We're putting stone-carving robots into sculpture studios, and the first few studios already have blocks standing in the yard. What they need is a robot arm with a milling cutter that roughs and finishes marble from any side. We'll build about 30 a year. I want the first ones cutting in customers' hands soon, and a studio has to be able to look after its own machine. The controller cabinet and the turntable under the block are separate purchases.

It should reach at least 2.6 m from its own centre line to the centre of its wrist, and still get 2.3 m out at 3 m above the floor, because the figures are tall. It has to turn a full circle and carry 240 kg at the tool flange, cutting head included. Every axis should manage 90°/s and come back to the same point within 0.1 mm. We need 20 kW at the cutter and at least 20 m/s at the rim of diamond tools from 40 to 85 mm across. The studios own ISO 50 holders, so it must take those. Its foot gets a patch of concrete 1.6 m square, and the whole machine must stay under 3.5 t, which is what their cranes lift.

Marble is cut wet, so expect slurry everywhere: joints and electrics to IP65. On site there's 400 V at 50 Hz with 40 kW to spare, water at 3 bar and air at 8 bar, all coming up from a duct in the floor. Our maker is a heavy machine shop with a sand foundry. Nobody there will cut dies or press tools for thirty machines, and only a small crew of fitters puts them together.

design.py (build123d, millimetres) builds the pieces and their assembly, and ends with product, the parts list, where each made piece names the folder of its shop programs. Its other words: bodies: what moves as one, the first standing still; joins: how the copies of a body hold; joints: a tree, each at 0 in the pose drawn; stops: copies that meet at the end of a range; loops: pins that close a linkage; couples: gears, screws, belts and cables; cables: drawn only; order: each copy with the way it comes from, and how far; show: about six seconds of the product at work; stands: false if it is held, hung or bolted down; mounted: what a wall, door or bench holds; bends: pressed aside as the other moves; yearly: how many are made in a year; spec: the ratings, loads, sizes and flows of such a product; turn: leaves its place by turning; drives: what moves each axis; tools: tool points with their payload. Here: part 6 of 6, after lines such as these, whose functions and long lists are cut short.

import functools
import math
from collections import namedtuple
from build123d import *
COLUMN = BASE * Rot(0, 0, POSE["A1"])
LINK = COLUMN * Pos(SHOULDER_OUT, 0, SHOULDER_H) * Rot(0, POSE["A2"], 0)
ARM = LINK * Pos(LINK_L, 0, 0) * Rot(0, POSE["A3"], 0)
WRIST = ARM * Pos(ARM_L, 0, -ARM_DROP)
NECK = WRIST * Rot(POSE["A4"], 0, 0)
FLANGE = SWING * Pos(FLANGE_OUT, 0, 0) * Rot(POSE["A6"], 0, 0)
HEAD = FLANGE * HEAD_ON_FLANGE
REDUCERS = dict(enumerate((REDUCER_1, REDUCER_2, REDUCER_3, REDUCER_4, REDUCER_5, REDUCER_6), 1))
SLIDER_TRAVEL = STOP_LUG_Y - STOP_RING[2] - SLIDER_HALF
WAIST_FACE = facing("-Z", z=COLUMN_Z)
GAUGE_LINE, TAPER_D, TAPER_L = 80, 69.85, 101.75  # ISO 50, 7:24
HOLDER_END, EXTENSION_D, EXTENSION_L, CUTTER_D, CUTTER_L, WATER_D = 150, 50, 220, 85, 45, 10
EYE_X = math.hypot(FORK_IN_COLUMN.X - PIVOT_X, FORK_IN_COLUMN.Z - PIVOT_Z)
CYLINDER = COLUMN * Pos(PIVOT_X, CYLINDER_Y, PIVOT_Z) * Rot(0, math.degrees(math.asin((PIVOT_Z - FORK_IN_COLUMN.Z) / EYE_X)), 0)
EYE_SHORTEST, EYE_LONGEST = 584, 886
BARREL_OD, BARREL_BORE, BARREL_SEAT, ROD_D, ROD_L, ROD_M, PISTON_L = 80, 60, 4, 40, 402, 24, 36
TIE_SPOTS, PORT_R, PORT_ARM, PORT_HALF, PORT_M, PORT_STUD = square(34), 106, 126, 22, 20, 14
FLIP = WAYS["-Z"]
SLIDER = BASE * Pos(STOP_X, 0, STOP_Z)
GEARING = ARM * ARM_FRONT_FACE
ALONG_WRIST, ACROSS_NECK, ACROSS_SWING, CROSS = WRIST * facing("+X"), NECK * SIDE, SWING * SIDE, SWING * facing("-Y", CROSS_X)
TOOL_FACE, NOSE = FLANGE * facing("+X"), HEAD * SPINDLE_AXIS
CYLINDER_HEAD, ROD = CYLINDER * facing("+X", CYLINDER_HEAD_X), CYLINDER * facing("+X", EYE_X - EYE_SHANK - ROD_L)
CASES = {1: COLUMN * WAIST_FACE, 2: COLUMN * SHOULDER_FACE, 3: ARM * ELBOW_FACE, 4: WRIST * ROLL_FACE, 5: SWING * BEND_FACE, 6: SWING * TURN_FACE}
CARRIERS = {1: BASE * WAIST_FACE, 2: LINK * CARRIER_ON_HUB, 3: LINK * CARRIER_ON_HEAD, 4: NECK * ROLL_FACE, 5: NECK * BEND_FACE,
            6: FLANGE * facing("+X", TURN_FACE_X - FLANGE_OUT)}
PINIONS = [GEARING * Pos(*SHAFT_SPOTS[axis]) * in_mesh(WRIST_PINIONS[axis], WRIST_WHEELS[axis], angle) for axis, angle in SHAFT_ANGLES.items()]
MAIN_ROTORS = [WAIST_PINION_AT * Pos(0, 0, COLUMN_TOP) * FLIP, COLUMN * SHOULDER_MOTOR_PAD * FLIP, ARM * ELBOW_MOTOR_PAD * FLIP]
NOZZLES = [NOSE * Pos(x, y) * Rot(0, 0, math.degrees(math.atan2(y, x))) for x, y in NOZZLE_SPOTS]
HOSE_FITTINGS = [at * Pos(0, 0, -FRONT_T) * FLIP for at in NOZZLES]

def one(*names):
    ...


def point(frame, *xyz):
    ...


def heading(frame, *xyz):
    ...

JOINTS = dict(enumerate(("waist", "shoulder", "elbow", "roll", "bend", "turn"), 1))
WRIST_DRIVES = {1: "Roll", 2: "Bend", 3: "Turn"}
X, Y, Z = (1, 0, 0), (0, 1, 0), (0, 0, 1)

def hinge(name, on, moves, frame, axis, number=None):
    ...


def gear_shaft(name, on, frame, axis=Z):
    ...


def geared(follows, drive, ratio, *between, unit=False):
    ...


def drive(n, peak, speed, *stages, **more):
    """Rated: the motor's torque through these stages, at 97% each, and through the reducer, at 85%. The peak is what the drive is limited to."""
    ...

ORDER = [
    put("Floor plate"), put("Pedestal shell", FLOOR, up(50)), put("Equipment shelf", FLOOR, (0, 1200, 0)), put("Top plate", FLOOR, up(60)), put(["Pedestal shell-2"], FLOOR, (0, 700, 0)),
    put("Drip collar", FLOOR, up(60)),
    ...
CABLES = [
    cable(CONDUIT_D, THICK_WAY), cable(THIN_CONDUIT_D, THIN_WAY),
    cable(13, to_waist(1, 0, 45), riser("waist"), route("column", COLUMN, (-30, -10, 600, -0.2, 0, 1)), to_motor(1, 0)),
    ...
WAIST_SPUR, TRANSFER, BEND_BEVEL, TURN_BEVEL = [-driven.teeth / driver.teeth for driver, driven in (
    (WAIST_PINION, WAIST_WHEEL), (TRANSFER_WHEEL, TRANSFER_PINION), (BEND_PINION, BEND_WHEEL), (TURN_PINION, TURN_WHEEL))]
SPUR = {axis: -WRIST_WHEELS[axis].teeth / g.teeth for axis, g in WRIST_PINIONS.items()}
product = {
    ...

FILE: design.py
    "joints": [
        hinge("waist", "base", "column", COLUMN * WAIST_FACE * FLIP, Z, 1), hinge("shoulder", "column", "link arm", LINK, Y, 2), hinge("elbow", "link arm", "forearm", ARM, Y, 3),
        # The wrist has the arm's own ranges. With this head on, the controller holds the bend within 95 either way, which keeps head and conduit off the forearm,
        # and roll and turn together within 180 either way, which the conduit's 2,550 of free length allows
        hinge("roll", "forearm", "wrist neck", WRIST, X, 4), hinge("bend", "wrist neck", "swing frame", NECK, Y, 5), hinge("turn", "swing frame", "head", FLANGE, X, 6),
        hinge("spindle", "head", "tool", HEAD, X),
        gear_shaft("waist input", "column", COLUMN * WAIST_FACE * FLIP), gear_shaft("waist rotor", "column", MAIN_ROTORS[0] * FLIP),
        gear_shaft("shoulder rotor", "column", MAIN_ROTORS[1]), gear_shaft("elbow rotor", "forearm", MAIN_ROTORS[2]),
        *[gear_shaft(f"{name.lower()} rotor", "forearm", PINIONS[k - 1]) for k, name in WRIST_DRIVES.items()],
        *[gear_shaft(name, "forearm", GEARING) for name in ("roll input", "bend tube", "turn shaft")],
        gear_shaft("bend input", "swing frame", CARRIERS[5]), gear_shaft("transfer shaft", "swing frame", ACROSS_SWING), gear_shaft("cross shaft", "swing frame", CROSS),
        gear_shaft("turn input", "swing frame", CASES[6]),
        {"name": "waist stop", "type": "slide", "on": "base", "moves": "stop slider", "at": point(SLIDER, 0, 0, 0), "axis": heading(SLIDER, *Y), "range": [-SLIDER_TRAVEL, SLIDER_TRAVEL]},
        {**hinge("cylinder swing", "column", "cylinder", CYLINDER, Y), "range": [-30, 2]},
        {"name": "stroke", "type": "slide", "on": "cylinder", "moves": "rod", "at": point(CYLINDER_HEAD, 0, 0, 0), "axis": heading(CYLINDER, *X), "range": [EYE_SHORTEST - EYE_X, EYE_LONGEST - EYE_X]},
    ],
    "stops": [{"joint": "waist stop", "at": side * SLIDER_TRAVEL, "between": ["Stop slider-1", f"Waist buffer-{k}"]} for k, side in ((1, -1), (2, 1))],
    "loops": [{"between": ["rod", "link arm"], "at": point(CYLINDER, EYE_X, 0, 0), "axis": heading(CYLINDER, *Y)}],
    # Each line of the wrist is listed alone; roll also turns the lines of bend and turn, and bend that of turn, which the controller makes up for
    "couples": [
        *[geared(follows, JOINTS[n], REDUCERS[n].ratio, f"{JOINTS[n].title()} reducer input-1", f"{JOINTS[n].title()} reducer carrier-1", unit=True)
          for n, follows in enumerate(("waist input", "shoulder rotor", "elbow rotor", "roll input", "bend input", "turn input"), 1)],
        geared("waist rotor", "waist input", WAIST_SPUR, "Waist pinion-1", "Centre gear-1"),
        geared("roll rotor", "roll input", SPUR[4], "Roll pinion-1", "Roll wheel-1"),
        geared("bend tube", "bend input", BEND_BEVEL, "Bend bevel pinion-1", "Bend bevel wheel-1"),
        geared("bend rotor", "bend tube", SPUR[5], "Bend pinion-1", "Bend wheel-1"),
        geared("cross shaft", "turn input", TURN_BEVEL, "Turn bevel pinion-2", "Turn bevel wheel-2"),
        geared("transfer shaft", "cross shaft", TRANSFER, "Transfer wheel-1", "Transfer pinion-1"),
        geared("turn shaft", "transfer shaft", -TURN_BEVEL, "Turn bevel pinion-1", "Turn bevel wheel-1"),
        geared("turn rotor", "turn shaft", SPUR[6], "Turn pinion-1", "Turn wheel-1"),
    ],
    "drives": [
        drive(1, 12250, 105, WAIST_SPUR), drive(2, 17500, 101), drive(3, 12250, 107), drive(4, 3600, 136, SPUR[4]),
        drive(5, 3600, 129, SPUR[5], BEND_BEVEL, **{"with": "roll"}), drive(6, 2400, 206, SPUR[6], TURN_BEVEL, TRANSFER, TURN_BEVEL, **{"with": "bend"}),
        {"joint": "spindle", "by": one("Spindle stator", "Spindle rotor"), "rated": 95, "peak": 114, "speed": 12000 * 6},  # with this long tool it is run at 6,000 rpm at most
    ],
    "tools": [{"on": "Tool flange-1", "at": point(FLANGE, 0, 0, 0), "payload_kg": 240}],  # the head's own mass is part of this payload
    "bends": [["Shoulder buffer-1", "Column-1"], ["Elbow buffer-1", "Forearm-1"], ["Elbow buffer-2", "Forearm-1"], ["Rear buffer-1", "Link arm-1"]],
    "cables": CABLES,
    "order": ORDER,
    "stands": False,
    "mounted": ["Floor plate-1"],
    "show": [
        {"move": {"waist": 20, "shoulder": 88, "elbow": -40, "roll": 9, "bend": -50, "turn": -7, "spindle": 720}, "seconds": 2},
        {"move": {"waist": -5, "shoulder": 94, "elbow": -44, "roll": -25, "bend": -58, "turn": 30, "spindle": 2160}, "seconds": 1.2, "steady": True},
        {"move": {"waist": -35, "shoulder": 100, "elbow": -38, "roll": 40, "bend": -70, "turn": -45, "spindle": 3600}, "seconds": 1.2, "steady": True},
        {"move": {"waist": -10, "shoulder": 104, "elbow": -36, "roll": 9, "bend": -80, "turn": -7, "spindle": 5040}, "seconds": 1.2, "steady": True},
        {"move": {"waist": 0, "shoulder": 0, "elbow": 0, "roll": 0, "bend": 0, "turn": 0, "spindle": 5760}, "seconds": 1.8},
    ],
    # IP 65 holds for the joints and all that is electric: motors, spindle, plugs, converter box and terminal box. Link arm and hood hold only whole cables, and drain.
    "spec": {"grams": 3000000, "volts": 400, "watts": 40000, "ip": 65,
             "flows": [{"of": "water", "bar": 3, "in": point(NOSE, 0, 0, GAUGE_LINE - TAPER_L), "out": point(NOSE, 0, 0, HOLDER_END + EXTENSION_L + 20), "bore": 8},
                       {"of": "water", "bar": 3, "in": point(HOSE_FITTINGS[0], 0, 0, 18), "out": point(NOZZLES[0], 0, 0, 10), "bore": 3},
                       {"of": "hydraulic oil", "bar": 340, "in": point(CYLINDER_HEAD, PORT_R, 0, 18), "out": point(CYLINDER_HEAD, (ROD_D + BARREL_BORE) / 4, 0, -10), "bore": 5}]},
}
